**Hand-over after the visit: sanding head for a robot wrist**

The customer builds sanding cells for door and panel makers. They want an orbital sanding head that bolts to a light arm and keeps a rectangular pad square to it, so that it reaches into corners. We'd sell it to other integrators too, about 200 a year.

**It must fit**
- Wrist: ISO 9409-1-80-6-M8, with 50 mm centring and an 8 mm dowel.
- Abrasive: 81 x 133 mm hook-and-loop strips with the usual 46 dust holes.
- Extraction: 27 mm hose, its cuff threaded right-hand at 5.5 mm pitch. Suction reaches 10 kPa; a snagged hose pulls with 50 N.
- Supply: their cabinet's three-phase motor drive gives 48 V, 350 W through an M17 plug. It reads three Hall signals and a 10k thermistor.

**It must do**
- 3 mm orbit, 5,000 to 10,000 rpm; the pad must not spin.
- 50 N of contact force anywhere on the pad, corners included. The arm supplies the force.
- Little shaking, as the arm is light.
- IP66 for the drive, at 0 to 45 °C.
- Two shifts a day. Worn bearings must be replaceable without scrapping the motor.
- People work alongside: openings over the drive's moving parts to ISO 13857.

**Limits**
- 130 mm from mounting face to abrasive face; 1.5 kg.
- Hose and cable connections, bends included, within 130 mm of the wrist axis. They may reach 30 mm behind the mounting face, outside a 130 mm circle round the axis.
- Factory cost near €900, without cabinet.

We turn, mill, saw and assemble in house. Our usual suppliers cast, mould, print, extrude, cut sheet and soft goods, heat-treat, grind, coat and populate boards.

# The design

Heights run from the mounting face toward the pad. X points to the hose, Y along the pad's long side.

**1. Loads at the pad**
- At 10,000 rpm on a 1.5 mm radius the grit moves at 1047 x 0.0015 = 1.57 m/s.
- With friction of 0.8, 50 N of contact gives 40 N of drag. This needs only 40 x 0.0015 = 0.06 N m.
- A corner lies 78 mm off axis, so 50 N there tilts the pad with 3.9 N m. Stiffness against tilt matters more than torque.
- About 180 g will orbit: 0.18 x 0.0015 x 1047² = 296 N, turning 167 times a second. Left unbalanced, this would shake the arm.

**2. Motor on the wrist axis, driving directly**
The orbit speed is a motor speed, so a gear adds nothing. A belt from a motor alongside would take the hose's place. I use a frameless brushless motor, 48 x 25 mm. At 84% efficiency it gives 350 x 0.84 / 1047 = 0.28 N m, over four times the drag torque. The rest covers the fan, seals and acceleration.

The stack is flange 6, extension plate 5, housing 71, room for shroud and seals 16.5, platen 11.5 and pad 7 mm: 117 mm.

**3. Connections turned back beside the wrist**
A hose leaving the shroud sideways needs its 25 mm cuff and a bend of about 80 mm. With half its width it ends near 35 + 25 + 80 + 14 = 154 mm, outside the limit. So a duct turns the dust back to a spigot at X 96, and a 5 mm aluminium plate carries spigot and connector. Its tip lies at 115 mm.

A 50 N hose pull has a lever of 61 mm to the section through two wrist-screw holes, where at least 35 mm of width remains: 6 x 50 x 61 / (35 x 5²) = 21 MPa.

**4. An eccentric bearing, and four rubber posts for squareness**
The shaft's head has a pocket 1.5 mm off axis for a double-row 12 x 28 x 12 mm bearing. Two rows take tilt as a couple. A stainless spindle joins bearing and platen. Its oblong pilot centres the platen and keys the two together, and one M5 screw clamps them metal to metal.

A second synchronised eccentric would keep the pad square, but adds bearings and a drive in the dust. Four rubber posts need no lubrication. Each has 10 mm of free rubber between its steel ends, so 1.5 mm of travel is 15% shear. Drag at one pad end swings the platen in yaw, but reverses with each orbit; the posts hold the mean.

**5. Balance at both ends of the shaft**
The orbiting parts make 180 x 1.5 = 270 g mm. The eccentric pocket takes back about 108 and a brass weight on the head about 200. These act at different heights, so a 45 g mm trim weight behind the rotor cancels the couple. Spot drilling both lobes removes what is left. Brass keeps the weights small and doesn't disturb the sensor magnet.

**6. Shaft and bearings that come out whole**
The shaft is hardened 42CrMo4. Bearing centres are 45 mm apart, a 6001 in front and a floating 6900 behind. Drag at the pad face loads the front one with 40 x 97 / 45 = 86 N, and a corner load adds 3900 / 45 = 87 N.

One M4 screw and an end washer clamp bearings, trim weight and rotor against the shaft's neck. Nothing is glued to the shaft, and everything behind the rotor passes the 26 mm stator bore. A lock ring holds the front bearing; at a friction of 0.15, 10 N m gives about 1.4 kN.

**7. Closed motor, open cooling path**
Air through the windings would be simpler, but IP66 rules it out. The stator sits in a closed casing with 30 outside fins. A shaft fan draws air in at the collar, along the fins, through the lock ring and out of the flare. It must carry off about 350 x 0.16 = 56 W.

The outlets are 4 mm high. The fan runs 6.8 mm behind their outer face, too near for a wider slot under ISO 13857.

**8. Dust kept apart from cooling air**
The 46 holes open into the ribbed platen, which drains through four windows. A baffle with a felt ring separates dust from the fan; a rubber skirt seals the outside. The shroud's port has 370 mm² and the spigot's 22 mm bore 380 mm², so neither throttles the other. Webs halve the port's and duct mouth's long spans, keeping the gasket squeezed under suction.

The platen is 6061. Sintered nylon is some forty times softer and would sag at the corners. Hard anodising gives felt and lip a wearing face.

**9. Cable and sensors**
An 8.5 mm cable arches from the M17 receptacle to a grommet in the collar. Two keyed plugs under the rear carrier let it be changed without opening the motor. Three Hall latches read an eight-pole ring magnet. Pins, key and a flat fix their timing, so nothing is adjusted.

**10. Making 200 a year near €900**
Four moulds for shroud, duct, fan and spigot, at perhaps €8,000 each over 600 heads, would add €53 a head. So these are laser-sintered PA12, which also allows the curved duct.
- Turned: flange, housing, carriers, lock ring, shaft, spindle, shaft washer, post ends. Most are then milled or drilled.
- Milled: extension plate, platen, both weights.
- Extruded, then machined: casing. A year needs only about 10 m of profile.
- Moulded in simple tools: posts, skirt, grommet, pad foam.
- Cut from sheet: spacer, pad back, hook face, felt, gasket, wrap.
- Populated outside: sensor board.
- Bought: motor, magnet, bearings, seals, connectors, fasteners.

**11. Assembly and service**
1. Fit board and seals to the rear carrier; bond the stator into its casing, join them and pot the leads.
2. Put lock ring, front bearing and front carrier on the shaft, then key, rotor, trim weight and rear bearing. Clamp them, balance with fan, main weight and a dummy pad, and take these three off again.
3. Slide shaft into casing and motor into housing; tighten the lock ring.
4. Fit spacer, spindle with bearing, retaining ring, fan and main weight.
5. Plug in the cable; fit grommet, plate and flange.
6. Fit shroud with felt ring and skirt, then the posts, then the platen, whose funnels lean the posts into their seats. Screw it to spindle and posts.
7. Fit connector, duct, spigot and pad.

The pad comes off by four screws from the front. For bearings, the shaft comes out toward the pad once the lock ring is free.

**12. Check against the brief**
- Height: met, 117 mm.
- Connections: met by the head's own parts. Tip at 115 mm; 22 mm behind the face; nearest part there is 83 mm off axis. Missed with hose and plug on: behind spigot and receptacle only 10.5 and 8 mm remain, too little for their bends. The buyer must say if both may run straight back; otherwise the outlets must move.
- Mass: met by estimate, 1.3 kg from adding up the pieces; to be weighed.
- Wrist, abrasive, hose and supply interfaces: met. 80 mm circle, 50 mm spigot, 8 mm dowel; 81 x 133 mm, 46 holes; 27 mm ribs at 5.5 mm pitch; M17 with four power and six signal pins.
- Orbit and speed: met by geometry and motor rating.
- Pad square: posts prevent spinning; yaw with one end pressed is to be tested.
- Corners: met on three sides, as the pad overhangs the skirt by 2.7 mm and orbits by 1.5. On the hose side the duct stops it at edges over 23 mm high, on the opposite side the flange at 111 mm; ask the buyer for theirs.
- 50 N on a corner: to be tested. I estimate 0.3 mm of sink against 0.8 mm to the skirt.
- Shaking: to be tested on balanced heads.
- IP66: not met yet. At the shaft only the front bearing's own seals keep water out; they aren't made for jets, so a shaft seal must be added and the drive then tested.
- Cooling at 45 °C: air flow and winding temperature to be worked out, then tested.
- Finger openings: met. The 4 mm outlets need 2 mm to the fan and have 6.8, but mustn't be milled wider; the 5 mm inlets need 10 and have over 45.
- Bearing replacement: met.
- Two shifts a day: to be tested; the pad bearing's life, the posts' fatigue and the wear of felt and lip decide. First work out the bearing's rating life under 296 N at the orbiting parts' centre of mass, 40 N of drag at the pad face and 3.9 N m.
- Hose pull: plate met at 21 MPa, or 63 if trebled at the holes' edges, against a yield of 240; spigot ribs and screw threads in nylon to be tested.
- 10 kPa suction: not shown yet at the skirt. A lip 0.72 mm thick and bent by 0.6 mm would rub lightly, but leak above about 6 kPa. So it is 1.0 mm thick, and the platen bends it by 1.0 mm. This makes it steeper, and 3.33 instead of 3.13 mm long. Even where a pressed corner lifts the far one by 0.3 mm, it should hold to about 6 x (1.0 / 0.72)³ x 0.7 / 0.6 x (3.13 / 3.33)⁴ = 14.6 kPa, at almost four times the rubbing; to be tested. 10 kPa takes 0.48 mm of bend, so printing tolerance, wear and set must stay within 0.22 mm.
- Cost: not costed. Sintered nylon, bought motor and simple moulds serve it. All pieces must be priced before release.

Other weak spots: the cable bends at 25.5 mm, three diameters, so it must be a highly flexible type, laid once. The felt costs an estimated 7 W, and the skirt's lip, which presses with about 7 N, another 7 x 0.8 x 1.57 = 9 W. The rear base screws stand only 4.75 mm from the plate's rim.

design.py (build123d, millimetres) builds the pieces and their assembly, and ends with product, the parts list, where each made piece names the folder of its shop programs. Its other words: bodies: what moves as one, the first standing still; joins: how the copies of a body hold; joints: a tree, each at 0 in the pose drawn; flexible: thin and springy; loops: pins that close a linkage; cables: drawn only; order: each copy with the way it comes from, and how far; show: about six seconds of the product at work; stands: false if it is held, hung or bolted down; mounted: what a wall, door or bench holds; flexes: a piece that bends as the hinge; part_of: the larger machine; in_place: wound, tied or threaded where it sits; carries: the load of its use; yearly: how many are made in a year; spec: the ratings, loads, sizes and flows of such a product; drives: what moves each axis; tools: tool points with their payload. Part 1 of 2:

FILE: design.py
"""Z is the motor's axis, from the wrist toward the pad. X runs along the extension plate.
Names that begin with Z_ are heights above the mounting face.
A turning profile is a list of (radius, height) or (radius, height, chamfer)."""

import math

from build123d import *


# ---- General
HEIGHT = 117
THROW = 1.5  # half of the 3 mm orbit
CRANK_ANGLE = 135
Z_FLOOR = -22  # the connector's tip
LEAD_IN = 0.5
EDGE = 0.3
PILOT_PLAY = 0.04
SLIP_PLAY = 0.02
PRESS = 0.01  # m5 on ground bearing seats
MILLED_PLAY = 0.06
PRINT_PLAY = 0.3
CLEARANCE = {2: 2.2, 2.2: 2.5, 3: 3.4, 4: 4.5, 5: 5.3, 8: 9}

# ---- Tool flange, ISO 9409-1-80-6-M8
FLANGE_D, FLANGE_T, RIM_CHAMFER = 100, 6, 0.7
WRIST_PCD = 80
WRIST_ANGLES = [30 + 60 * k for k in range(6)]
WRIST_PILOT_D, WRIST_PILOT_H = 50, 3  # centring spigot
WRIST_DOWEL_D, WRIST_DOWEL_L, DOWEL_PRESS = 8, 12, 0.02
PILOT_D, PILOT_BORE, PILOT_H = 40, 37, 6.5  # centres plate and housing, 1.5 d inside the base screws
BASE_PCD, BASE_ANGLES = 52, (35, 145, 215, 325)
BASE_SCREW, BASE_HEAD_D, BASE_SINK, BASE_RELIEF_D = (4, 20), 9, 0.2, 10
CLOCK_PIN, CLOCK_HOLE_D, CLOCK_X = (3, 20), 3.1, -27  # clocks flange, plate, housing and rear carrier

# ---- Extension plate
PLATE_T, ARM_W, TIP_R, CORNER_R, ROOT_R = 5, 55, 115, 5, 4
WING_X, WING_Y, WING_R = 30, 53.5, 10  # the side widens at 45 degrees behind the duct
WRIST_ACCESS_D, CHAMFER_FROM_X = 10, 16
HOSE_X = 96
CONNECTOR_AT, CONNECTOR_PITCH = (86.5, 38), 19.8  # M17 flange receptacle
Z_HOUSING = FLANGE_T + PLATE_T

# ---- Motor housing, heights above its foot
BARREL_D, HOUSING_H = 61.5, 71
FOOT_RING_H, FOOT_LIP_H, BORE_D = 10, 2, 57  # the ring takes the rear carrier's pilot, its lip the flange's
LOCK_THREAD, LOCK_THREAD_FROM = (58, 1), 57
FAN_ROOM_D, FAN_ROOM_FROM = 60, 63
FLARE_D, FLARE_FROM, FLARE_TO = 72, 60.5, 64
VENT_PITCH = 45
INLET_W, INLET_H, INLET_Z = 18, 5, 12.5
OUTLET_W, OUTLET_H, OUTLET_Z = 19, 4, 67  # too narrow for a fingertip, ISO 13857
CABLE_D, CABLE_Z, NOTCH_W, NOTCH_Z = 8.5, 5, 12, 5.5
CABLE_BEND_R = 3 * CABLE_D
CABLE_BENDS = [(0, 64), (-74, 38), (-76, 92), (24, 56)]  # from the grommet to the connector: twist of each bend's plane, and its angle
RIB_X, RIB_T, RIB_W, RIB_H = 27.3, 2.5, 16, 8  # slot for the grommet's rib
GROMMET_X, GROMMET_SQUEEZE = 24, 0.25
LOCATING_PIN, LOCATING_ANGLE, LOCATING_Z = (4, 5), -84, 22
SHROUD_PCD, SHROUD_ANGLES = 66, (67.5, 112.5, 247.5, 292.5)
SHROUD_SCREW, SHROUD_TAP_DEPTH = (3, 6), 5
WRAP_T, WRAP_FROM, WRAP_GAP = 0.3, 16.5, 0.6  # the gap in degrees
WRAP_WINDOW_D, WRAP_WINDOW_TIP = 4.4, 7

# ---- Bearings: bore, outside, width, outside of the inner ring
REAR_BEARING = (10, 22, 6, 13.8)  # 6900-2RS; it passes through the stator with the rotor
FRONT_BEARING = (12, 28, 8, 17.1)  # 6001-2RS
PAD_BEARING = (12, 28, 12, 17.1)  # 3001-2RS
Z_REAR_BEARING, Z_FRONT_BEARING = 17, 61
WAVE_WASHER = (17, 21.5, 1)  # bore, outside, fitted height
CREEP_CORD, CREEP_GROOVE_W, CREEP_GROOVE_DEPTH = 1, 1.3, 0.8  # an O-ring keeps the floating outer ring from creeping round

# ---- Motor and its closed casing
STATOR_D, STATOR_BORE, STACK_L, Z_STACK = 48, 26, 25, 34
COIL_BORE, COIL_D, COIL_H, COILS = 34, 45, 2.5, 12
ROTOR_D, ROTOR_BORE, ROTOR_HUB_D = 25, 11.5, 17
CASING_D, CASING_L, CASING_REAR_BORE, FIN_FROM = 51, 44, 47, 6
FINS, FIN_T, FIN_ROOT_R, FIN_PLAY = 30, 1.1, 0.5, 0.06
CORD, GROOVE_W, GROOVE_DEPTH = 1.5, 2, 1.15  # O-rings
Z_REAR_CARRIER = Z_HOUSING + FOOT_RING_H

# ---- Timing of the Hall latches. Two pins clock the stator to its casing, and the casing to the rear carrier with its board.
# The key clocks the rotor to the trim weight, whose flat clocks the sensor magnet.
TIMING_PIN, TIMING_ANGLE = (2, 4), 60  # behind a tooth of the stator and between two fins
STATOR_PIN_R, Z_STATOR_PIN, STATOR_GROOVE_DEPTH = 22.9, 55, 1.3
CASING_NOTCH_L, CASING_NOTCH_DEPTH = 3.5, 1.1

# ---- Rear carrier, heights above its seat
SEAT_D, SEAT_T = 55, 2
REAR_SPIGOT_H, REAR_SPIGOT_BORE, REAR_GROOVE_Z = 5, 42, 4.5
REAR_PILOT_D, REAR_PILOT_H, REAR_BOSS_D, REAR_BOSS_H = 44, 4.5, 30, 9
REAR_RECESS_D, REAR_FLOOR = 16, 1.2  # room for the shaft's screw
LEAD_X, LEAD_WELL_L, LEAD_WELL_W, LEAD_WELL_DEPTH = 17.8, 15, 5, 5  # potted from outside; each lead fills its own hole in the floor
REAR_TURN = 180  # the lead exit lies opposite the cable, with the plugs between them
PIN_FLAT = 25.4  # lets the motor out past the locating pin
LEAD_D, PHASE_Y, SENSOR_LEAD_Y = 1.8, (-5.2, -2.5, 0.2), 5.2
THERMISTOR_LEAD_D, THERMISTOR_LEAD_Y, LEAD_PLAY = 1.2, 2.7, 0.1
TRACK_RELIEF_W, TRACK_RELIEF_R, TRACK_RELIEF_DEPTH, TRACK_RELIEF_ARC = 8, 16.8, 1.5, (55, 185)
Z_CASING = Z_REAR_CARRIER + SEAT_T
Z_FRONT_CARRIER = Z_CASING + CASING_L
Z_REAR_BOSS = Z_REAR_CARRIER - REAR_BOSS_H

# ---- In-line plugs in the well under the rear carrier: length, width, height of the socket; length of the plug's nose and of its grip
PHASE_PAIR, PHASE_PAIR_AT, PHASE_PITCH = (12, 11.7, 5.2, 5, 8), (2, 3.5), 3.5  # MR30
SIGNAL_PAIR, SIGNAL_PAIR_AT = (9.5, 10.5, 4.1, 3, 1), (4.5, -8)  # PicoBlade, six ways

# ---- Sensor board
BOARD_BORE, BOARD_D, BOARD_T, BOARD_ARC = 26.8, 41.4, 1, (23, 218)
BOARD_SCREW, BOARD_SCREW_R, BOARD_SCREW_ANGLES, BOARD_TAP_DEPTH = (2, 4), 17.2, (33, 207), 3.8
WIRE_PAD_R, WIRE_PAD_ANGLE = 17.05, 55  # five plated holes for the sensor lead
HALL_R, HALL_ANGLES = 15.7, (105, 135, 165)  # under three slots of the stator, 120 electrical degrees apart
MAGNET_D, MAGNET_BORE, MAGNET_FLAT, MAGNET_T, Z_MAGNET = 25, 17, 7.5, 3, 24.5  # eight poles, magnetised from its flat

# ---- Front carrier, heights above its seat
FRONT_FLANGE_T, FRONT_SPIGOT_H, FRONT_GROOVE_Z = 1.7, 4.5, -2.2
FRONT_BOSS_D, FRONT_LIP_BORE, FRONT_LIP_T = 32, 23, 1.2

# ---- Lock ring, heights above the bearing
LOCK_H, LOCK_RELIEF = 4.5, 0.5
LOCK_HUB_D, LOCK_HUB_BORE, LOCK_LIP_BORE = 27.6, 23, 15.8
AIR_GROOVE_PCD, AIR_GROOVE_R, AIR_GROOVE_TOP = 50, 3, 2.3  # leads the air from the fins to the holes
AIR_HOLES, AIR_HOLE_D, AIR_HOLE_PCD = 12, 6.5, 44  # they also take the pin spanner
Z_LOCK_RING = Z_FRONT_BEARING + FRONT_BEARING[2]

# ---- Shaft, heights above its rear end
NECK_D, COLLAR_D, HEAD_D, HEAD_FLAT = 15, 38, 36, 17
JOURNAL_FROM, HEAD_FROM, COLLAR_T, SHAFT_L = 43, 56.7, 1, 79.5
CENTRE_D = 5.2  # 60 degree centre for turning and grinding
SHAFT_SCREW, SHAFT_TAP_DEPTH = (4, 12), 10  # clamps both bearings, trim weight and rotor against the neck; the key takes the torque
SHAFT_WASHER_D, SHAFT_WASHER_T = 13, 3
POCKET_DEPTH, SPACER_T, SPACER_BORE = 16, 1, 23
RECESS_D, RECESS_DEPTH = 22, 2  # room for the spindle's circlip
CIRCLIP_T, CIRCLIP_GROOVE_D, CIRCLIP_GROOVE_W, CIRCLIP_BORE = 1.2, 29.4, 1.3, 23.6  # DIN 472, 28 mm
KEY, KEY_L, KEY_FROM, KEY_DEPTH, KEYWAY_TO = 3, 25, 10, 1.8, 7.2  # DIN 6885 A
Z_SHAFT = Z_REAR_BEARING + 0.5  # short of the bearing's face, so that the washer clamps it
Z_SPACER = Z_SHAFT + SHAFT_L - POCKET_DEPTH
Z_PAD_BEARING = Z_SPACER + SPACER_T
Z_CIRCLIP = Z_PAD_BEARING + PAD_BEARING[2]

# ---- Fan and balance weights
# 180 g orbit, which is 270 g mm. Against them stand the shaft's pocket with 108 and the main weight with 200 g mm;
# the trim weight's 45 g mm, 62 mm further back, cancel the couple. Each rotor is balanced in both planes with a dummy for the pad,
# by spot drilling the two lobes
FAN_D, FAN_HUB_D, FAN_HUB_H, FAN_DISC_Z, FAN_DISC_T = 58.4, 39.5, 12.3, 3.6, 1.2
BLADES, BLADE_T, BLADE_FROM_R, BLADE_SWEEP, BLADE_DROP = 16, 1.2, 22, 16, 0.6
WEIGHT_RING_D, WEIGHT_R, WEIGHT_ARC, WEIGHT_T, WEIGHT_FILLET = 40, 23.5, 96, 9, 3.5
SET_SCREW = (4, 6)
TRIM_R, TRIM_ARC, TRIM_FILLET = 12.5, 105, 2.5  # no larger than the rotor, so that it passes through the stator
TRIM_NOSE_D = 13.6  # bears on the rear bearing's inner ring
Z_FAN = Z_SHAFT + HEAD_FROM + COLLAR_T
Z_WEIGHT = Z_FAN + FAN_HUB_H
Z_TRIM = Z_REAR_BEARING + REAR_BEARING[2]
TRIM_NOSE_H, TRIM_LOBE_FROM, TRIM_H = Z_MAGNET - Z_TRIM, Z_MAGNET + MAGNET_T - Z_TRIM, Z_STACK - Z_TRIM

# ---- Pad
PAD_W, PAD_L, PAD_R, PAD_LEAN = 81, 133, 3.5, 16
HOOK_T, FOAM_T = 2, 5
BACK_T = 1.5
PAD_SCREW, PAD_SCREW_AT, PAD_SCREW_WELL_D = (4, 8), (18.8, 45.6), 8
DUST_HOLES = {  # one quarter of the 46 holes, by diameter
    4.5: [(30.2, 55.3), (30.2, 38), (30.2, 27.7), (30.2, 7.8), (18, 33.4), (18, 0), (5.5, 55.3), (5.5, 38), (5.5, 7.8)],
    6: [(30.2, 47), (30.2, 19), (5.5, 19)],
}
Z_FOAM = HEIGHT - HOOK_T - FOAM_T

# ---- Platen, heights above its underside
PLATEN_H = 11.5
PLATEN_FLOOR, PLATEN_WALL, PLATEN_LIP, PLATEN_RIB_T, LOW_RIB_H, POCKET_R = 1.2, 1.2, 1.4, 1.6, 6.5, 3.2
HUB_L, HUB_H, HUB_WELL_D = 20, 4.5, 16
SPINE_X, SPINE_HIGH_L, MIDDLE_RIB_Y = 12, 52, (12, 54)  # two spines run from end to end and take the hub between them
LAND_X, LAND_Y, LAND_R, PAD_BOSS_D = 24.5, (30, 50), 5.5, 8  # each land carries a post and a pad screw
WINDOW_L, WINDOW_Y = 20, 41
Z_PLATEN = Z_FOAM - PLATEN_H

# ---- Spindle, heights above the pad bearing
SPINDLE_COLLAR_D, SPINDLE_PILOT_L, SPINDLE_PILOT_W, SPINDLE_SHANK_L = 17, 11, 8, 14.3
CLIP_T, CLIP_GROOVE_D, CLIP_GROOVE_W, CLIP_D = 1, 11.5, 1.1, 14.9  # DIN 471, 12 mm
PLATEN_SCREW, PLATEN_WASHER, SPINDLE_TAP_DEPTH = (5, 16), (5.3, 15, 2), 16  # the washer is thick enough to bridge the pilot's seat
SPINDLE_RELIEF_DEPTH = 6  # the thread begins so far down: the screw stretches over more than 1.5 d and keeps its preload
SPINDLE_COLLAR_H = Z_PLATEN - Z_CIRCLIP
SPINDLE_TOP = SPINDLE_COLLAR_H + HUB_H - 0.5  # short of the hub, so that the washer clamps it

# ---- Shroud, heights above the housing
SHROUD_W, SHROUD_L, SHROUD_R, SHROUD_BOW, SHROUD_FILLET = 70, 117, 5, 1.4, 1.5
SHROUD_TAPER, LEDGE_Z, LEDGE_OUT, SKIRT_Z = 0.6, 11, 1, 12.3
WALL, RIM_T, RIM_H = 2, 1.8, 2.2
BAFFLE_BORE, BAFFLE_D, FELT_T, SEAL_SQUEEZE = 49, 55, 4, 0.6  # parts the dust from the cooling air
SHROUD_PILOT_H = 1
MOUTH_W, MOUTH_H, MOUTH_Z, PORT_X = 86, 9.5, 7.25, 35.5
PORT_W, PORT_PIN_D, PORT_PIN_Y, PORT_PIN_L = 70, 4, 39, 5
PORT_SLOT_L = 5.2  # one pin of the duct sits in a hole, the other in this slot, which takes up the scatter of their distance
GASKET_T, GASKET_FITTED = 2.5, 1.7
WEB_T, WEB_L = 1.6, 15  # a web in the middle of the port, and one so far into the duct, keep their long walls on the gasket under suction
Z_SHROUD = Z_HOUSING + HOUSING_H

# ---- Skirt
SKIRT_W, SKIRT_L, SKIRT_R, SKIRT_BOW, SKIRT_H = 74.6, 126, 11, 0.8, 3.4
SKIRT_UNDER, SKIRT_OVER = 1, 0.6
SKIRT_INNER_WALL, SKIRT_GRIP = 1.4, 0.2
LIP_REACH, LIP_T, LIP_BEND = 2.8, 1.2, 1  # the thickness is measured upright; square to the lip's slope it is 1.0
Z_SKIRT = Z_SHROUD + SKIRT_Z
LIP_TOP = Z_PLATEN + LIP_BEND - Z_SKIRT

# ---- Elastic posts
POST_AT, POST_D, POST_WAIST_D, POST_L = (18, 36.5), 8, 6.5, 16
FUNNEL_D, FUNNEL_ANGLE, POST_SEAT_D = 12, 60, 8.3  # catches an upright post 2 mm off its seat and leans it in
END_T, END_BOSS_D, END_BOSS_H, POST_SCREW = 1.5, 5, 3, (3, 6)
END_RELIEF_DEPTH = 1.2  # the thread begins so far in: the screw stretches over more than 1 d
Z_POST_FOOT = Z_SHROUD + WALL
Z_POST_TOP = Z_POST_FOOT + POST_L + 2 * END_T
FUNNEL_H = (FUNNEL_D - POST_SEAT_D) / 2 / math.tan(math.radians(FUNNEL_ANGLE / 2))

# ---- Duct: heights above the plate, cubic curves from the mouth to the foot
FOOT_H, FOOT_D, FOOT_W, FOOT_L, FOOT_BOW, FOOT_R, FOOT_CHAMFER = 6.5, 33.5, 24, 42, 1.5, 1.7, 0.8
FOOT_SCREW, FOOT_SCREW_AT, FOOT_PILOT_D = (2.2, 13), (8, 18), 1.7
THROAT_D, MOUTH_X, MOUTH_STEP = 26, 39, 0.2
DUCT_WALL = 1.6
MOUTH_MID = HOUSING_H + MOUTH_Z
DUCT_BACK = [(MOUTH_X, MOUTH_MID + MOUTH_H / 2 - MOUTH_STEP), (75, 72), (103, 46), (HOSE_X + THROAT_D / 2, FOOT_H)]
DUCT_BELLY = [(MOUTH_X, MOUTH_MID - MOUTH_H / 2 + MOUTH_STEP), (60, 54), (78, 33), (HOSE_X - THROAT_D / 2, FOOT_H)]
DUCT_HALF_W = [MOUTH_W / 2 - MOUTH_STEP, 33, 15, THROAT_D / 2]
DUCT_CROWN = [1, 20, 36, 40]  # half the angle of the broad faces' arcs
DUCT_SECTIONS = 9

# ---- Spigot for a 27 mm hose, heights above the plate's underside
SPIGOT_D, SPIGOT_L = 25, 25.5
SPIGOT_BORE, SPIGOT_FLANGE_T, SPIGOT_ENTRY = 22, 2, 2
HOSE_D, HOSE_PITCH = 27, 5.5
HOSE_RIB_H, HOSE_RIB_ARC, HOSE_RIB_Z, HOSE_RIBS = 2.2, 52, -20.5, 4  # one on each half turn

# ---- M17 flange receptacle, heights above the plate
CONNECTOR_SQUARE, CONNECTOR_FLANGE_T, CONNECTOR_SEAT_T, CONNECTOR_D = 25.7, 4.8, 4, 17
CONNECTOR_NECK_D, CONNECTOR_NUT_D, CONNECTOR_NUT_FROM, CONNECTOR_H = 18.5, 19.2, 12.7, 25.3
CONNECTOR_SCREW = (3, 8)


# ======== Patterns, profiles and outlines

def polar(radius, angle):
    return radius * math.cos(math.radians(angle)), radius * math.sin(math.radians(angle))


def circle_of(diameter, angles):
    return [polar(diameter / 2, angle) for angle in angles]


def four(x, y, about=(0, 0)):
    """A point and its mirror images, in order round the middle."""
    return list(dict.fromkeys((about[0] + i * x, about[1] + j * y) for i, j in ((1, 1), (-1, 1), (-1, -1), (1, -1))))


def chamfered(profile):
    """The points of a turning profile, with its chamfers cut."""
    points = []
    for k, (r, z, *chamfer) in enumerate(profile):
        if not chamfer:
            points.append((r, z))
            continue
        for other in (profile[k - 1], profile[(k + 1) % len(profile)]):
            share = chamfer[0] / math.dist(other[:2], (r, z))
            points.append((r + (other[0] - r) * share, z + (other[1] - z) * share))
    return points


def half_section(profile):
    with BuildSketch(Plane.XZ) as sketch:
        Polygon(*chamfered(profile), align=None)
    return sketch.sketch


def bowed(width, length, radius, bow, grow=0.0, z=0.0):
    """A rounded rectangle with bowed short sides, grown all round, at the height z."""
    x, y = width / 2 + grow, length / 2 + grow
    with BuildSketch(Plane.XY.offset(z)) as sketch:
        with BuildLine():
            Line((x, -y), (x, y))
            ThreePointArc((x, y), (0, y + bow), (-x, y))
            Line((-x, y), (-x, -y))
            ThreePointArc((-x, -y), (0, -y - bow), (x, -y))
        make_face()
        fillet(sketch.vertices(), radius + grow)
    return sketch.sketch


def rim_outline(grow=0.0, z=0.0):
    """The outside of the shroud's rim."""
    return bowed(SHROUD_W, SHROUD_L, SHROUD_R, SHROUD_BOW, grow - SHROUD_TAPER, z)


def pad_inset(depth):
    """How far the leaning sides have come in, so deep under the hook face."""
    return depth * math.tan(math.radians(PAD_LEAN))


def pad_outline(inset=0.0, z=0.0, radius=PAD_R):
    with BuildSketch(Plane.XY.offset(z)) as sketch:
        RectangleRounded(PAD_W - 2 * inset, PAD_L - 2 * inset, radius)
    return sketch.sketch


def pad_holes(screw_hole_d):
    with BuildSketch() as sketch:
        for diameter, quarter in DUST_HOLES.items():
            with Locations([spot for x, y in quarter for spot in four(x, y)]):
                Circle(diameter / 2)
        with Locations(four(*PAD_SCREW_AT)):
            Circle(screw_hole_d / 2)
    return sketch.sketch


def sector(radius, start, end):
    with BuildSketch() as sketch:
        with BuildLine():
            arc = CenterArc((0, 0), radius, start, end - start)
            Polyline(arc @ 1, (0, 0), arc @ 0)
        make_face()
    return sketch.sketch


def lobed(hub_d, radius, arc, blend):
    """A round hub with a lobe toward +X, whose flanks run tangent to the hub."""
    tip = polar(radius, arc / 2)
    foot = polar(hub_d / 2, arc / 2 + math.degrees(math.acos(hub_d / 2 / radius)))
    with BuildSketch() as sketch:
        with BuildLine():
            ThreePointArc((tip[0], -tip[1]), (radius, 0), tip)
            Line(tip, foot)
            ThreePointArc(foot, (-hub_d / 2, 0), (foot[0], -foot[1]))
            Line((foot[0], -foot[1]), (tip[0], -tip[1]))
        make_face()
        fillet(sketch.vertices().group_by(Axis.X)[-1], blend)
    return sketch.sketch


def radial(angle, z, radius=0.0):
    """A plane that looks outward from the motor's axis, with its x level."""
    return Plane((*polar(radius, angle), z), x_dir=(*polar(1, angle + 90), 0), z_dir=(*polar(1, angle), 0))


def mouth_outline(x, z):
    """The flat end of the duct, the gasket and the shroud's port."""
    with BuildSketch(radial(0, z, x)) as sketch:
        SlotOverall(MOUTH_W, MOUTH_H)
    return sketch.sketch


def cubic(values, t):
    return sum(weight * value for weight, value in zip(((1 - t) ** 3, 3 * t * (1 - t) ** 2, 3 * t * t * (1 - t), t ** 3), values))


def duct_section(t, inside=False):
    """An oval of four arcs across the duct: a slot at t = 0, a circle at t = 1."""
    back, belly = (Vector(cubic([x for x, _ in curve], t), 0, cubic([z for _, z in curve], t)) for curve in (DUCT_BACK, DUCT_BELLY))
    half_w = cubic(DUCT_HALF_W, t) - DUCT_WALL * inside
    half_h = (back - belly).length / 2 - DUCT_WALL * inside
    crown = math.radians(cubic(DUCT_CROWN, t))
    spread = (half_w - half_h) / (math.sin(crown) + math.cos(crown) - 1)
    side_r = half_w - spread * math.sin(crown)
    u, v = (side_r + spread) * math.sin(crown), side_r * math.cos(crown)
    across = Vector(0, 1, 0)
    plane = Plane((back + belly) / 2, x_dir=across, z_dir=across.cross(back - belly))
    spots = [plane.from_local_coords(p) for p in ((u, v), (0, half_h), (-u, v), (-half_w, 0), (-u, -v), (0, -half_h), (u, -v), (half_w, 0), (u, v))]
    return Face(Wire([Edge.make_three_point_arc(*spots[k:k + 3]) for k in range(0, 8, 2)]))


def foot_outline(x=0.0, z=0.0):
    """The duct's foot and the spigot's flange."""
    lugs = bowed(FOOT_W, FOOT_L, FOOT_R, FOOT_BOW)
    with BuildSketch(Plane((x, 0, z))) as sketch:
        add(lugs)
        Circle(FOOT_D / 2)
        fillet([v for v in sketch.vertices() if abs(math.hypot(v.X, v.Y) - FOOT_D / 2) < 0.01 and abs(v.Y) > 1], FOOT_R)
    return sketch.sketch


def plate_outline():
    side = ARM_W / 2
    root_x, near_x, far_x = (math.sqrt(r * r - y * y) for r, y in ((BARREL_D / 2, side), (TIP_R, side), (TIP_R, WING_Y)))
    wing_end = WING_X + WING_Y - side
    with BuildSketch() as sketch:
        with BuildLine():
            ThreePointArc((root_x, side), (-BARREL_D / 2, 0), (root_x, -side))
            Line((root_x, -side), (near_x, -side))
            ThreePointArc((near_x, -side), (TIP_R, 0), (far_x, WING_Y))
            Polyline((far_x, WING_Y), (wing_end, WING_Y), (WING_X, side), (root_x, side))
        make_face()
        for places, radius in (((root_x,), ROOT_R), ((near_x, far_x), CORNER_R), ((WING_X, wing_end), WING_R)):
            fillet([v for v in sketch.vertices() if any(abs(v.X - x) < 0.01 for x in places)], radius)
    return sketch.sketch


def fin_section(tip_r):
    """The casing's section, with the fins run out to tip_r."""
    with BuildSketch() as sketch:
        Circle(CASING_D / 2)
        with PolarLocations(0, FINS, start_angle=LOCATING_ANGLE + 180 / FINS):
            Rectangle(tip_r, FIN_T, align=(Align.MIN, Align.CENTER))
        fillet([v for v in sketch.vertices() if abs(math.hypot(v.X, v.Y) - CASING_D / 2) < 0.01], FIN_ROOT_R)
    return sketch.sketch


def ring_groove(diameter, z):
    """An O-ring groove in a spigot, as points of a rising profile."""
    r = (diameter - PILOT_PLAY) / 2
    root = diameter / 2 - GROOVE_DEPTH
    return [(r, z - GROOVE_W / 2), (root, z - GROOVE_W / 2), (root, z + GROOVE_W / 2), (r, z + GROOVE_W / 2)]


WRIST_HOLES = circle_of(WRIST_PCD, WRIST_ANGLES)
BASE_HOLES = circle_of(BASE_PCD, BASE_ANGLES)
SHROUD_HOLES = circle_of(SHROUD_PCD, SHROUD_ANGLES)
BOARD_HOLES = circle_of(2 * BOARD_SCREW_R, BOARD_SCREW_ANGLES)
CONNECTOR_HOLES = four(CONNECTOR_PITCH / 2, CONNECTOR_PITCH / 2, CONNECTOR_AT)
FOOT_HOLES = four(*FOOT_SCREW_AT, (HOSE_X, 0))
VENT_ANGLES = list(range(0, 360, VENT_PITCH))
POSTS = four(*POST_AT)
HOSE_HOLE_D = SPIGOT_D + PRINT_PLAY
CONNECTOR_HOLE_D = CONNECTOR_D + 0.2
PIN_FLAT_ANGLE = LOCATING_ANGLE + REAR_TURN
CARRIER_PIN_AT = polar(CASING_D / 2, TIMING_ANGLE + REAR_TURN)
LEADS = [*((y, LEAD_D) for y in (*PHASE_Y, SENSOR_LEAD_Y)), (THERMISTOR_LEAD_Y, THERMISTOR_LEAD_D)]
WASHER_SEAT = Z_REAR_BEARING - WAVE_WASHER[2] - Z_REAR_CARRIER
CREEP_GROOVE_Z = Z_REAR_BEARING + REAR_BEARING[2] / 2 - Z_REAR_CARRIER
BACK_INSET = pad_inset(FOAM_T) + PLATEN_LIP

FLANGE_PROFILE = [
    (0, -WRIST_PILOT_H), ((WRIST_PILOT_D - SLIP_PLAY) / 2, -WRIST_PILOT_H, LEAD_IN), ((WRIST_PILOT_D - SLIP_PLAY) / 2, 0),
    (FLANGE_D / 2, 0, EDGE), (FLANGE_D / 2, FLANGE_T, RIM_CHAMFER), ((PILOT_D - PILOT_PLAY) / 2, FLANGE_T),
    ((PILOT_D - PILOT_PLAY) / 2, FLANGE_T + PILOT_H, LEAD_IN), (PILOT_BORE / 2, FLANGE_T + PILOT_H, EDGE), (PILOT_BORE / 2, 0), (0, 0),
]
HOUSING_PROFILE = [
    (PILOT_D / 2, 0, LEAD_IN), (BARREL_D / 2, 0, EDGE), (BARREL_D / 2, FLARE_FROM), (FLARE_D / 2, FLARE_TO), (FLARE_D / 2, HOUSING_H, EDGE),
    (FAN_ROOM_D / 2, HOUSING_H, LEAD_IN), (FAN_ROOM_D / 2, FAN_ROOM_FROM + 1), (LOCK_THREAD[0] / 2, FAN_ROOM_FROM), (LOCK_THREAD[0] / 2, LOCK_THREAD_FROM),
    (BORE_D / 2, LOCK_THREAD_FROM - LEAD_IN), (BORE_D / 2, FOOT_RING_H), (REAR_PILOT_D / 2, FOOT_RING_H, LEAD_IN),
    (REAR_PILOT_D / 2, FOOT_LIP_H), (PILOT_D / 2, FOOT_LIP_H, EDGE),
]
FIN_TIPS = [((BORE_D - FIN_PLAY) / 2, FIN_FROM, LEAD_IN), ((BORE_D - FIN_PLAY) / 2, CASING_L, EDGE)]
CASING_BORE = [
    (STATOR_D / 2 + LEAD_IN, CASING_L), (STATOR_D / 2, CASING_L - 2 * LEAD_IN), (STATOR_D / 2, Z_STACK - Z_CASING),
    (CASING_REAR_BORE / 2, Z_STACK - Z_CASING), (CASING_REAR_BORE / 2, 2 * LEAD_IN), (CASING_REAR_BORE / 2 + LEAD_IN, 0),
]
REAR_CARRIER_PROFILE = [
    (0, -REAR_BOSS_H), (REAR_BOSS_D / 2, -REAR_BOSS_H, LEAD_IN), (REAR_BOSS_D / 2, -REAR_PILOT_H), ((REAR_PILOT_D - PILOT_PLAY) / 2, -REAR_PILOT_H, LEAD_IN),
    ((REAR_PILOT_D - PILOT_PLAY) / 2, 0), (SEAT_D / 2, 0, EDGE), (SEAT_D / 2, SEAT_T, EDGE), ((CASING_REAR_BORE - PILOT_PLAY) / 2, SEAT_T),
    *ring_groove(CASING_REAR_BORE, REAR_GROOVE_Z), ((CASING_REAR_BORE - PILOT_PLAY) / 2, SEAT_T + REAR_SPIGOT_H, LEAD_IN),
    (REAR_SPIGOT_BORE / 2, SEAT_T + REAR_SPIGOT_H, EDGE), (REAR_SPIGOT_BORE / 2, SEAT_T), (REAR_BEARING[1] / 2, SEAT_T, LEAD_IN),
    (REAR_BEARING[1] / 2, WASHER_SEAT), (REAR_RECESS_D / 2, WASHER_SEAT), (REAR_RECESS_D / 2, REAR_FLOOR - REAR_BOSS_H), (0, REAR_FLOOR - REAR_BOSS_H),
]
FRONT_SHOULDER = Z_FRONT_BEARING - Z_FRONT_CARRIER
FRONT_CARRIER_PROFILE = [
    (FRONT_LIP_BORE / 2, FRONT_SHOULDER - FRONT_LIP_T), (FRONT_BOSS_D / 2, FRONT_SHOULDER - FRONT_LIP_T, LEAD_IN), (FRONT_BOSS_D / 2, -FRONT_SPIGOT_H),
    ((STATOR_D - PILOT_PLAY) / 2, -FRONT_SPIGOT_H, LEAD_IN), *ring_groove(STATOR_D, FRONT_GROOVE_Z), ((STATOR_D - PILOT_PLAY) / 2, 0),
    (CASING_D / 2, 0), (CASING_D / 2, FRONT_FLANGE_T, RIM_CHAMFER), (FRONT_BEARING[1] / 2, FRONT_FLANGE_T, LEAD_IN),
    (FRONT_BEARING[1] / 2, FRONT_SHOULDER), (FRONT_LIP_BORE / 2, FRONT_SHOULDER),
]
LOCK_RING_PROFILE = [
    (LOCK_HUB_BORE / 2, 0), (LOCK_HUB_D / 2, 0), (LOCK_HUB_D / 2, LOCK_RELIEF), (LOCK_THREAD[0] / 2, LOCK_RELIEF, RIM_CHAMFER),
    (LOCK_THREAD[0] / 2, LOCK_H, RIM_CHAMFER), (LOCK_LIP_BORE / 2, LOCK_H), (LOCK_LIP_BORE / 2, LOCK_RELIEF), (LOCK_HUB_BORE / 2, LOCK_RELIEF),
]
NECK_FROM = Z_LOCK_RING - Z_SHAFT
CENTRE_DEPTH = CENTRE_D / 2 / math.tan(math.radians(30))
SHAFT_PROFILE = [
    (0, 0), ((REAR_BEARING[0] + PRESS) / 2, 0, LEAD_IN), ((REAR_BEARING[0] + PRESS) / 2, REAR_BEARING[2]),
    ((ROTOR_BORE - SLIP_PLAY) / 2, REAR_BEARING[2], EDGE), ((ROTOR_BORE - SLIP_PLAY) / 2, JOURNAL_FROM - 1),
    ((FRONT_BEARING[0] + PRESS) / 2, JOURNAL_FROM), ((FRONT_BEARING[0] + PRESS) / 2, NECK_FROM), (NECK_D / 2, NECK_FROM, EDGE), (NECK_D / 2, HEAD_FROM),
    (COLLAR_D / 2, HEAD_FROM, EDGE), (COLLAR_D / 2, HEAD_FROM + COLLAR_T), ((HEAD_D - PILOT_PLAY) / 2, HEAD_FROM + COLLAR_T),
    ((HEAD_D - PILOT_PLAY) / 2, SHAFT_L, LEAD_IN), (0, SHAFT_L),
]
SINK_R, SHAFT_WASHER_R = BASE_HEAD_D / 2 + BASE_SINK, CLEARANCE[SHAFT_SCREW[0]] / 2
SHAFT_WASHER_PROFILE = [
    (SINK_R, 0), (SHAFT_WASHER_D / 2, 0, EDGE), (SHAFT_WASHER_D / 2, SHAFT_WASHER_T), (SHAFT_WASHER_R, SHAFT_WASHER_T), (SHAFT_WASHER_R, SINK_R - SHAFT_WASHER_R),
]
SPINDLE_PROFILE = [
    (0, -SPINDLE_SHANK_L), ((PAD_BEARING[0] + PRESS) / 2, -SPINDLE_SHANK_L, LEAD_IN), ((PAD_BEARING[0] + PRESS) / 2, 0),
    (SPINDLE_COLLAR_D / 2, 0, EDGE), (SPINDLE_COLLAR_D / 2, SPINDLE_COLLAR_H, EDGE), (0, SPINDLE_COLLAR_H),
]
POST_END_PROFILE = [
    (CLEARANCE[POST_SCREW[0]] / 2, 0), (POST_D / 2, 0), (POST_D / 2, END_T), (END_BOSS_D / 2, END_T),
    (END_BOSS_D / 2, END_T + END_BOSS_H, EDGE), (POST_SCREW[0] / 2, END_T + END_BOSS_H),
    (POST_SCREW[0] / 2, END_RELIEF_DEPTH), (CLEARANCE[POST_SCREW[0]] / 2, END_RELIEF_DEPTH),
]

UP = (Align.CENTER, Align.CENTER, Align.MIN)
DOWN = (Align.CENTER, Align.CENTER, Align.MAX)
PITCH = {2: 0.4, 3: 0.5, 4: 0.7, 5: 0.8}


def tap_drill_depth(size, depth):
    """A blind hole is drilled two pitches deeper than it is tapped."""
    return depth + 2 * PITCH[size]


def blind_thread(size, depth):
    """The section of a blind tapped hole that enters at z = 0."""
    core, floor = (size - PITCH[size]) / 2, -tap_drill_depth(size, depth)
    return half_section([(0, 0), (size / 2, 0), (size / 2, -depth), (core, -depth), (core, floor), (0, floor - core / math.tan(math.radians(59)))])


# ======== Base

def make_flange():
    with BuildPart() as part:
        revolve(half_section(FLANGE_PROFILE), Axis.Z)
        with Locations(WRIST_HOLES):
            Hole(CLEARANCE[8] / 2)
        with Locations((WRIST_PCD / 2, 0)):
            Hole((WRIST_DOWEL_D - DOWEL_PRESS) / 2)
        with Locations((CLOCK_X, 0)):
            Hole(CLOCK_HOLE_D / 2)
        with Locations(BASE_HOLES):
            Hole(CLEARANCE[BASE_SCREW[0]] / 2)
            Cylinder(BASE_RELIEF_D / 2, WRIST_PILOT_H, align=DOWN, mode=Mode.SUBTRACT)
            Cone(SINK_R, 0, SINK_R, align=UP, mode=Mode.SUBTRACT)
    return part.part


def make_extension_plate():
    with BuildPart() as part:
        extrude(plate_outline(), PLATE_T)
        chamfer(part.faces().sort_by(Axis.Z)[-1].edges(), RIM_CHAMFER)
        # under the housing the edge stays square, and the chamfer runs out
        with BuildSketch():
            add(plate_outline())
            with Locations((CHAMFER_FROM_X, 0)):
                Rectangle(FLANGE_D, FLANGE_D, align=(Align.MAX, Align.CENTER), mode=Mode.INTERSECT)
        extrude(amount=PLATE_T, dir=(0, 0, 1))
        with Locations([(CHAMFER_FROM_X, side * (ARM_W / 2 + 1), PLATE_T) for side in (1, -1)]):
            Cone(0, RIM_CHAMFER + 1, RIM_CHAMFER + 1, align=DOWN, mode=Mode.SUBTRACT)
        Hole(PILOT_D / 2)
        Cone(PILOT_D / 2 + LEAD_IN, PILOT_D / 2, LEAD_IN, align=UP, mode=Mode.SUBTRACT)
        with Locations(WRIST_HOLES[0], WRIST_HOLES[-1]):
            Hole(WRIST_ACCESS_D / 2)
        with Locations(BASE_HOLES):
            Hole(CLEARANCE[BASE_SCREW[0]] / 2)
        with Locations((CLOCK_X, 0)):
            Hole(CLOCK_HOLE_D / 2)
        with Locations((HOSE_X, 0)):
            Hole(HOSE_HOLE_D / 2)
        with Locations(FOOT_HOLES):
            Hole(CLEARANCE[FOOT_SCREW[0]] / 2)
        with Locations(CONNECTOR_AT):
            Hole(CONNECTOR_HOLE_D / 2)
        with Locations(CONNECTOR_HOLES):
            Hole(CONNECTOR_SCREW[0] / 2)
    return part.part


def notch_outline(x, grow=0.0):
    """The round-topped cable notch in the collar."""
    with BuildSketch(radial(0, NOTCH_Z, x)) as sketch:
        Circle(NOTCH_W / 2 + grow)
        Rectangle(NOTCH_W + 2 * grow, NOTCH_W, align=(Align.CENTER, Align.MAX))
        with Locations((0, -NOTCH_Z - grow)):
            Rectangle(2 * NOTCH_W, NOTCH_W, align=(Align.CENTER, Align.MAX), mode=Mode.SUBTRACT)
    return sketch.sketch


def make_grommet():
    """Bonded onto the cable's jacket, whose first bend begins in its bore. Its rib takes the pull; notch, plate and rear carrier squeeze it all round."""
    with BuildPart() as part:
        extrude(notch_outline(GROMMET_X, GROMMET_SQUEEZE), BARREL_D / 2, dir=(1, 0, 0))
        with BuildSketch():
            with Locations((RIB_X, 0)):
                SlotOverall(RIB_W, RIB_T, rotation=90)
        extrude(amount=RIB_H)
        Cylinder(BARREL_D / 2, HOUSING_H, mode=Mode.INTERSECT)
        with Locations((RIB_X, 0, FOOT_RING_H + GROMMET_SQUEEZE)):
            Box(RIB_W, RIB_W, RIB_H, align=(Align.MAX, Align.CENTER, Align.MIN), mode=Mode.SUBTRACT)
        with Locations(Plane.XZ.shift_origin((GROMMET_X, 0, CABLE_Z + CABLE_BEND_R))):
            Torus(CABLE_BEND_R, CABLE_D / 2, mode=Mode.SUBTRACT)
    return part.part


def make_motor_housing():
    with BuildPart() as part:
        revolve(half_section(HOUSING_PROFILE), Axis.Z)
        # air inlets round the collar; the cable takes the place of the first
        for angle in VENT_ANGLES[1:]:
            with BuildSketch(radial(angle, INLET_Z, REAR_PILOT_D / 2 + 1)):
                SlotOverall(INLET_W, INLET_H)
            extrude(amount=BARREL_D / 2, mode=Mode.SUBTRACT)
        for angle in VENT_ANGLES:
            with BuildSketch(radial(angle, OUTLET_Z, REAR_PILOT_D / 2)):
                SlotOverall(OUTLET_W, OUTLET_H)
            extrude(amount=FLARE_D / 2, mode=Mode.SUBTRACT)
        extrude(notch_outline(0), BARREL_D, dir=(1, 0, 0), mode=Mode.SUBTRACT)
        with BuildSketch():
            with Locations((RIB_X, 0)):
                SlotOverall(RIB_W, RIB_T, rotation=90)
        extrude(amount=RIB_H, mode=Mode.SUBTRACT)
        with Locations(BASE_HOLES):
            Cylinder(BASE_SCREW[0] / 2, FOOT_RING_H, align=UP, mode=Mode.SUBTRACT)
        with Locations((CLOCK_X, 0)):
            Cylinder((CLOCK_PIN[0] + SLIP_PLAY) / 2, FOOT_RING_H, align=UP, mode=Mode.SUBTRACT)
        with Locations(radial(LOCATING_ANGLE, LOCATING_Z)):
            Cylinder((LOCATING_PIN[0] + SLIP_PLAY) / 2, BARREL_D, align=UP, mode=Mode.SUBTRACT)
        for x, y in SHROUD_HOLES:
            revolve(blind_thread(SHROUD_SCREW[0], SHROUD_TAP_DEPTH).moved(Pos(x, y, HOUSING_H)), Axis((x, y, 0), (0, 0, 1)), mode=Mode.SUBTRACT)
    return part.part


def wrap_window():
    """The drop-shaped opening over the locating pin."""
    lean = math.degrees(math.asin(WRAP_WINDOW_D / 2 / WRAP_WINDOW_TIP))
    x, y = polar(WRAP_WINDOW_D / 2, lean)
    with BuildSketch() as sketch:
        with BuildLine():
            ThreePointArc((-x, y), (0, -WRAP_WINDOW_D / 2), (x, y))
            Polyline((x, y), (0, WRAP_WINDOW_TIP), (-x, y))
        make_face()
    return sketch.sketch


def make_wrap():
    """Self-adhesive film round the barrel; its seam lies over the cable."""
    with BuildPart() as part:
        with BuildSketch(Plane.XZ.rotated((0, 0, WRAP_GAP / 2))):
            with Locations((BARREL_D / 2, 0)):
                Rectangle(WRAP_T, FLARE_FROM - WRAP_FROM, align=Align.MIN)
        revolve(axis=Axis.Z, revolution_arc=360 - WRAP_GAP)
        with BuildSketch(radial(LOCATING_ANGLE, LOCATING_Z - WRAP_FROM)):
            add(wrap_window())
        extrude(amount=BARREL_D, mode=Mode.SUBTRACT)
    return part.part


# ======== Motor

def make_stator_casing():
    with BuildPart() as part:
        extrude(fin_section(BORE_D / 2 + 1).moved(Pos(0, 0, FIN_FROM)), CASING_L - FIN_FROM)
        revolve(half_section([(0, FIN_FROM), *FIN_TIPS, (0, CASING_L)]), Axis.Z, mode=Mode.INTERSECT)
        Cylinder(CASING_D / 2, FIN_FROM, align=UP)
        revolve(half_section([(0, CASING_L), *CASING_BORE, (0, 0)]), Axis.Z, mode=Mode.SUBTRACT)
        # the stator's timing pin and the notch for the rear carrier's lie in one line, toward +X
        with Locations(radial(0, Z_STATOR_PIN - Z_CASING)):
            Cylinder((TIMING_PIN[0] + SLIP_PLAY) / 2, BORE_D, align=UP, mode=Mode.SUBTRACT)
        with BuildSketch(radial(0, 0, CASING_D / 2 - CASING_NOTCH_DEPTH)):
            SlotOverall(2 * CASING_NOTCH_L, TIMING_PIN[0] + MILLED_PLAY, rotation=90)
        extrude(amount=TIMING_PIN[0], mode=Mode.SUBTRACT)
    return part.part


def track_relief(z=0.0):
    """The shallow pocket under the sensor board's tracks and solder joints."""
    with BuildSketch(Plane.XY.offset(z)) as sketch:
        with BuildLine(mode=Mode.PRIVATE):
            arc = CenterArc((0, 0), TRACK_RELIEF_R, TRACK_RELIEF_ARC[0], TRACK_RELIEF_ARC[1] - TRACK_RELIEF_ARC[0])
        SlotArc(arc, TRACK_RELIEF_W)
    return sketch.sketch


def make_rear_carrier():
    with BuildPart() as part:
        revolve(half_section(REAR_CARRIER_PROFILE), Axis.Z)
        extrude(track_relief(SEAT_T), TRACK_RELIEF_DEPTH, dir=(0, 0, -1), mode=Mode.SUBTRACT)
        with Locations((0, 0, CREEP_GROOVE_Z)):
            Cylinder(REAR_BEARING[1] / 2 + CREEP_GROOVE_DEPTH, CREEP_GROOVE_W, mode=Mode.SUBTRACT)
        with BuildSketch(Plane.XY.offset(-REAR_PILOT_H)):
            with Locations((LEAD_X, 0)):
                SlotOverall(LEAD_WELL_L, LEAD_WELL_W, rotation=90)
        extrude(amount=LEAD_WELL_DEPTH, mode=Mode.SUBTRACT)
        for y, diameter in LEADS:
            with Locations((LEAD_X, y)):
                Hole((diameter + LEAD_PLAY) / 2)
        with Locations(CARRIER_PIN_AT):
            Hole((TIMING_PIN[0] + SLIP_PLAY) / 2)
        with BuildSketch(Plane.XY.offset(SEAT_T)):
            with Locations((CLOCK_HOLE_D / 2 - CLOCK_X, 0)):
                SlotOverall(2 * CLOCK_HOLE_D, CLOCK_HOLE_D)
        extrude(amount=-REAR_BOSS_H, mode=Mode.SUBTRACT)
        with Locations(radial(PIN_FLAT_ANGLE, 0, PIN_FLAT)):
            Box(SEAT_D, REAR_BOSS_H, SEAT_D, align=UP, mode=Mode.SUBTRACT)
        for x, y in BOARD_HOLES:
            revolve(blind_thread(BOARD_SCREW[0], BOARD_TAP_DEPTH).moved(Pos(x, y, SEAT_T)), Axis((x, y, 0), (0, 0, 1)), mode=Mode.SUBTRACT)
    return part.part


def make_front_carrier():
    with BuildPart() as part:
        revolve(half_section(FRONT_CARRIER_PROFILE), Axis.Z)
    return part.part


def make_lock_ring():
    """Clamps the front bearing, and through it both carriers and the casing, onto the housing's foot ring: 10 N m give 1.4 kN."""
    with BuildPart() as part:
        revolve(half_section(LOCK_RING_PROFILE), Axis.Z)
        with Locations((0, 0, AIR_GROOVE_TOP - AIR_GROOVE_R)):
            Torus(AIR_GROOVE_PCD / 2, AIR_GROOVE_R, mode=Mode.SUBTRACT)
        with PolarLocations(AIR_HOLE_PCD / 2, AIR_HOLES):
            Hole(AIR_HOLE_D / 2)
    return part.part


def make_sensor_board():
    with BuildPart() as part:
        with BuildSketch():
            add(sector(BOARD_D / 2, *BOARD_ARC))
            Circle(BOARD_BORE / 2, mode=Mode.SUBTRACT)
            with Locations(BOARD_HOLES):
                Circle(CLEARANCE[BOARD_SCREW[0]] / 2, mode=Mode.SUBTRACT)
        extrude(amount=BOARD_T)
    return part.part


def make_shaft():
    """The pocket in its head lies THROW off the axis, toward +X."""
    pocket_r, floor = PAD_BEARING[1] / 2, SHAFT_L - POCKET_DEPTH
    with BuildPart() as part:
        revolve(half_section(SHAFT_PROFILE), Axis.Z)
        Cone(CENTRE_D / 2, 0, CENTRE_DEPTH, align=UP, mode=Mode.SUBTRACT)
        revolve(blind_thread(SHAFT_SCREW[0], SHAFT_TAP_DEPTH).mirror(Plane.XY), Axis.Z, mode=Mode.SUBTRACT)
        with Locations((THROW, 0, floor)):
            Cylinder(pocket_r, POCKET_DEPTH, align=UP, mode=Mode.SUBTRACT)
            Cylinder(RECESS_D / 2, RECESS_DEPTH, align=DOWN, mode=Mode.SUBTRACT)
        with Locations((THROW, 0, SHAFT_L)):
            Cone(pocket_r, pocket_r + LEAD_IN, LEAD_IN, align=DOWN, mode=Mode.SUBTRACT)
        with Locations((THROW, 0, Z_CIRCLIP - Z_SHAFT)):
            Cylinder(CIRCLIP_GROOVE_D / 2, CIRCLIP_GROOVE_W, align=UP, mode=Mode.SUBTRACT)
        with Locations((-HEAD_FLAT, 0, HEAD_FROM + COLLAR_T)):
            Box(HEAD_D, HEAD_D, SHAFT_L, align=(Align.MAX, Align.CENTER, Align.MIN), mode=Mode.SUBTRACT)
        with BuildSketch(radial(0, KEY_FROM + KEY_L / 2, ROTOR_BORE / 2 - KEY_DEPTH)):
            SlotOverall(KEY_L, KEY, rotation=90)
        extrude(amount=KEY, mode=Mode.SUBTRACT)
    return part.part


def make_shaft_washer():
    """Thick enough to bridge the rear bearing's bore; it bears on the inner ring alone."""
    with BuildPart() as part:
        revolve(half_section(SHAFT_WASHER_PROFILE), Axis.Z)
    return part.part


def keyed_bore():
    with BuildSketch() as sketch:
        Circle(ROTOR_BORE / 2)
        Rectangle(KEYWAY_TO, KEY + SLIP_PLAY, align=(Align.MIN, Align.CENTER))
    return sketch.sketch


def flatted(outline, flat):
    """The outline with a flat toward -X."""
    with BuildSketch() as sketch:
        add(outline)
        with Locations((-flat, 0)):
            Rectangle(HEAD_D, HEAD_D, align=(Align.MAX, Align.CENTER), mode=Mode.SUBTRACT)
    return sketch.sketch


def magnet_seat(play=0.0):
    with BuildSketch() as sketch:
        Circle((MAGNET_BORE - play) / 2)
    return flatted(sketch.sketch, MAGNET_FLAT - play / 2)


def trim_outline():
    return flatted(lobed(MAGNET_BORE - MILLED_PLAY, TRIM_R, TRIM_ARC, TRIM_FILLET), MAGNET_FLAT - MILLED_PLAY / 2)


def make_trim_weight():
    """On the eccentric's side, between the rear bearing and the rotor: it cancels the couple of pad and main weight, and carries the sensor magnet."""
    with BuildPart() as part:
        extrude(trim_outline().moved(Pos(0, 0, TRIM_LOBE_FROM)), TRIM_H - TRIM_LOBE_FROM, dir=(0, 0, 1))
        extrude(magnet_seat(MILLED_PLAY).moved(Pos(0, 0, TRIM_NOSE_H)), MAGNET_T, dir=(0, 0, 1))
        Cylinder(TRIM_NOSE_D / 2, TRIM_NOSE_H, align=UP)
        extrude(keyed_bore(), TRIM_H, mode=Mode.SUBTRACT)
        with Locations((0, 0, TRIM_H)):
            Cone(ROTOR_BORE / 2, ROTOR_BORE / 2 + EDGE, EDGE, align=DOWN, mode=Mode.SUBTRACT)
    return part.part


def make_main_weight():
    """Its lobe lies opposite the eccentric; the set screw bears on the flat of the shaft's head."""
    with BuildPart() as part:
        extrude(lobed(WEIGHT_RING_D, WEIGHT_R, WEIGHT_ARC, WEIGHT_FILLET), WEIGHT_T)
        Hole(HEAD_D / 2)
        Cone(HEAD_D / 2 + EDGE, HEAD_D / 2, EDGE, align=UP, mode=Mode.SUBTRACT)
        with Locations(radial(0, WEIGHT_T / 2)):
            Cylinder(SET_SCREW[0] / 2, 2 * WEIGHT_R, align=UP, mode=Mode.SUBTRACT)
    return part.part

def make_fan():
    with BuildPart() as part:
        with BuildSketch(Plane.XY.offset(FAN_DISC_Z)):
            Circle(FAN_D / 2)
        extrude(amount=FAN_DISC_T)
        with BuildSketch(Plane.XY.offset(-BLADE_DROP)):
            for angle in (360 * k / BLADES for k in range(BLADES)):
                with BuildLine(mode=Mode.PRIVATE):
                    blade = RadiusArc(polar(BLADE_FROM_R, angle), polar(FAN_D / 2 - BLADE_T, angle - BLADE_SWEEP), FAN_D / 4)
                SlotArc(blade, BLADE_T)
        extrude(amount=FAN_DISC_Z + BLADE_DROP, dir=(0, 0, 1))
        Cylinder(FAN_HUB_D / 2, FAN_HUB_H, align=UP)
        with BuildSketch():
            Circle((HEAD_D + PRINT_PLAY) / 2)
            with Locations((-HEAD_FLAT - PRINT_PLAY / 2, 0)):
                Rectangle(HEAD_D, HEAD_D, align=(Align.MAX, Align.CENTER), mode=Mode.SUBTRACT)
        extrude(amount=FAN_HUB_H, mode=Mode.SUBTRACT)
    return part.part


# ======== Eccentric and pad

def make_bearing_spacer():
    with BuildPart() as part:
        Cylinder(PAD_BEARING[1] / 2 - LEAD_IN, SPACER_T, align=UP)
        Hole(SPACER_BORE / 2)
    return part.part


def spindle_pilot(play=0.0, z=0.0):
    """Oblong: it centres the platen and keeps the spindle from turning in it."""
    with BuildSketch(Plane.XY.offset(z)) as sketch:
        SlotOverall(SPINDLE_PILOT_L + play, SPINDLE_PILOT_W + play)
    return sketch.sketch


def make_spindle():
    """The pad bearing is pressed home against its collar, and a circlip stands behind it."""
    with BuildPart() as part:
        revolve(half_section(SPINDLE_PROFILE), Axis.Z)
        with BuildSketch(Plane.XY.offset(-PAD_BEARING[2])):
            Circle(SPINDLE_COLLAR_D / 2)
            Circle(CLIP_GROOVE_D / 2, mode=Mode.SUBTRACT)
        extrude(amount=-CLIP_GROOVE_W, mode=Mode.SUBTRACT)
        extrude(spindle_pilot(-MILLED_PLAY, SPINDLE_COLLAR_H), SPINDLE_TOP - SPINDLE_COLLAR_H)
        chamfer(part.faces().sort_by(Axis.Z)[-1].edges(), LEAD_IN)
        revolve(blind_thread(PLATEN_SCREW[0], SPINDLE_TAP_DEPTH).moved(Pos(0, 0, SPINDLE_TOP)), Axis.Z, mode=Mode.SUBTRACT)
        with Locations((0, 0, SPINDLE_TOP)):
            Hole(CLEARANCE[PLATEN_SCREW[0]] / 2, SPINDLE_RELIEF_DEPTH)
    return part.part


def platen_inset(z):
    """How far the platen's sides lie inside the pad's, so high above its underside."""
    return pad_inset(FOAM_T + PLATEN_H - z)


def back_seat(z=0.0):
    return pad_outline(BACK_INSET, z, PAD_R - PLATEN_LIP)


def dust_room(z=0.0):
    """Above the low ribs. The high ribs and the screw bosses stand in it and carry the pad."""
    with BuildSketch() as sketch:
        add(pad_outline(platen_inset(LOW_RIB_H) + PLATEN_WALL, radius=POCKET_R))
        with Locations(four(SPINE_X, 0)):
            SlotOverall(SPINE_HIGH_L, PLATEN_RIB_T, rotation=90, mode=Mode.SUBTRACT)
        with Locations(four(0, sum(MIDDLE_RIB_Y) / 2)):
            SlotOverall(MIDDLE_RIB_Y[1] - MIDDLE_RIB_Y[0], PLATEN_RIB_T, rotation=90, mode=Mode.SUBTRACT)
        with Locations(four(*PAD_SCREW_AT)):
            Circle(PAD_BOSS_D / 2, mode=Mode.SUBTRACT)
    return sketch.sketch.moved(Pos(0, 0, z))


def deep_pockets(z=0.0):
    """Two in each quarter, one on each side of the spine."""
    x, y = (size / 2 - platen_inset(PLATEN_FLOOR) - PLATEN_WALL for size in (PAD_W, PAD_L))
    rib, (near, far) = PLATEN_RIB_T / 2, LAND_Y
    inner, outer = SPINE_X - rib, SPINE_X + rib
    with BuildSketch() as sketch:
        with BuildLine():
            FilletPolyline((rib, HUB_L / 2), (inner, HUB_L / 2), (inner, y), (rib, y), radius=POCKET_R, close=True)
        make_face()
        with BuildLine():
            FilletPolyline((outer, rib), (x, rib), (x, y), (outer, y), (outer, far), (LAND_X, far), (LAND_X, near), (outer, near),
                           radius=[*[POCKET_R] * 5, LAND_R, LAND_R, POCKET_R], close=True)
        make_face()
        mirror(about=Plane.XZ)
        mirror(about=Plane.YZ)
    return sketch.sketch.moved(Pos(0, 0, z))


def dust_windows():
    with BuildSketch() as sketch:
        with Locations(four(SPINE_X / 2, WINDOW_Y)):
            RectangleRounded(SPINE_X - PLATEN_RIB_T, WINDOW_L, POCKET_R)
    return sketch.sketch


def make_platen():
    """A ribbed aluminium tray: the dust of all 46 holes gathers in it and leaves by four windows. Felt and skirt run on its hard-anodised underside."""
    seat, up = PLATEN_H - BACK_T, (0, 0, 1)
    with BuildPart() as part:
        loft([pad_outline(platen_inset(z), z) for z in (0, PLATEN_H)], ruled=True)
        extrude(back_seat(seat), BACK_T, mode=Mode.SUBTRACT)
        extrude(dust_room(LOW_RIB_H), seat - LOW_RIB_H, dir=up, mode=Mode.SUBTRACT)
        extrude(deep_pockets(PLATEN_FLOOR), LOW_RIB_H - PLATEN_FLOOR, dir=up, mode=Mode.SUBTRACT)
        extrude(dust_windows(), PLATEN_FLOOR, mode=Mode.SUBTRACT)
        with Locations((0, 0, HUB_H)):
            Cylinder(HUB_WELL_D / 2, PLATEN_H, align=UP, mode=Mode.SUBTRACT)
        extrude(spindle_pilot(), HUB_H, mode=Mode.SUBTRACT)
        chamfer(part.faces().sort_by(Axis.Z)[0].inner_wires().sort_by_distance((0, 0, 0))[0].edges(), LEAD_IN)
        with Locations(POSTS):
            Cone(FUNNEL_D / 2, POST_SEAT_D / 2, FUNNEL_H, align=UP, mode=Mode.SUBTRACT)
            Cylinder(POST_SEAT_D / 2, Z_POST_TOP - Z_PLATEN, align=UP, mode=Mode.SUBTRACT)
            Hole(CLEARANCE[POST_SCREW[0]] / 2)
        with Locations(four(*PAD_SCREW_AT)):
            Hole(PAD_SCREW[0] / 2)
    return part.part


def make_pad_back():
    with BuildPart() as part:
        extrude(pad_outline(BACK_INSET + PRINT_PLAY, radius=PAD_R - PLATEN_LIP), BACK_T)
        extrude(pad_holes(CLEARANCE[PAD_SCREW[0]]), BACK_T, mode=Mode.SUBTRACT)
    return part.part


def make_pad_foam():
    with BuildPart() as part:
        loft([pad_outline(pad_inset(FOAM_T)), pad_outline(z=FOAM_T)], ruled=True)
        extrude(pad_holes(PAD_SCREW_WELL_D), FOAM_T, mode=Mode.SUBTRACT)
    return part.part


def make_hook_face():
    """Hook fabric for 81 x 133 mm abrasive strips."""
    with BuildPart() as part:
        extrude(pad_outline(), HOOK_T)
        extrude(pad_holes(PAD_SCREW_WELL_D), HOOK_T, mode=Mode.SUBTRACT)
    return part.part


def make_post():
    """A waisted rubber column, vulcanised onto a tapped steel end at its foot and at its top. The origin is its middle."""
    end, shoulder = POST_L / 2, POST_L / 2 - END_BOSS_H
    with BuildPart() as part:
        with BuildSketch(Plane.XZ):
            with BuildLine():
                ThreePointArc((POST_D / 2, -shoulder), (POST_WAIST_D / 2, 0), (POST_D / 2, shoulder))
                Polyline((POST_D / 2, shoulder), (POST_D / 2, end), (END_BOSS_D / 2, end), (END_BOSS_D / 2, shoulder), (0, shoulder),
                         (0, -shoulder), (END_BOSS_D / 2, -shoulder), (END_BOSS_D / 2, -end), (POST_D / 2, -end), (POST_D / 2, -shoulder))
            make_face()
        revolve(axis=Axis.Z)
    return part.part


def make_post_end():
    with BuildPart() as part:
        revolve(half_section(POST_END_PROFILE), Axis.Z)
    return part.part
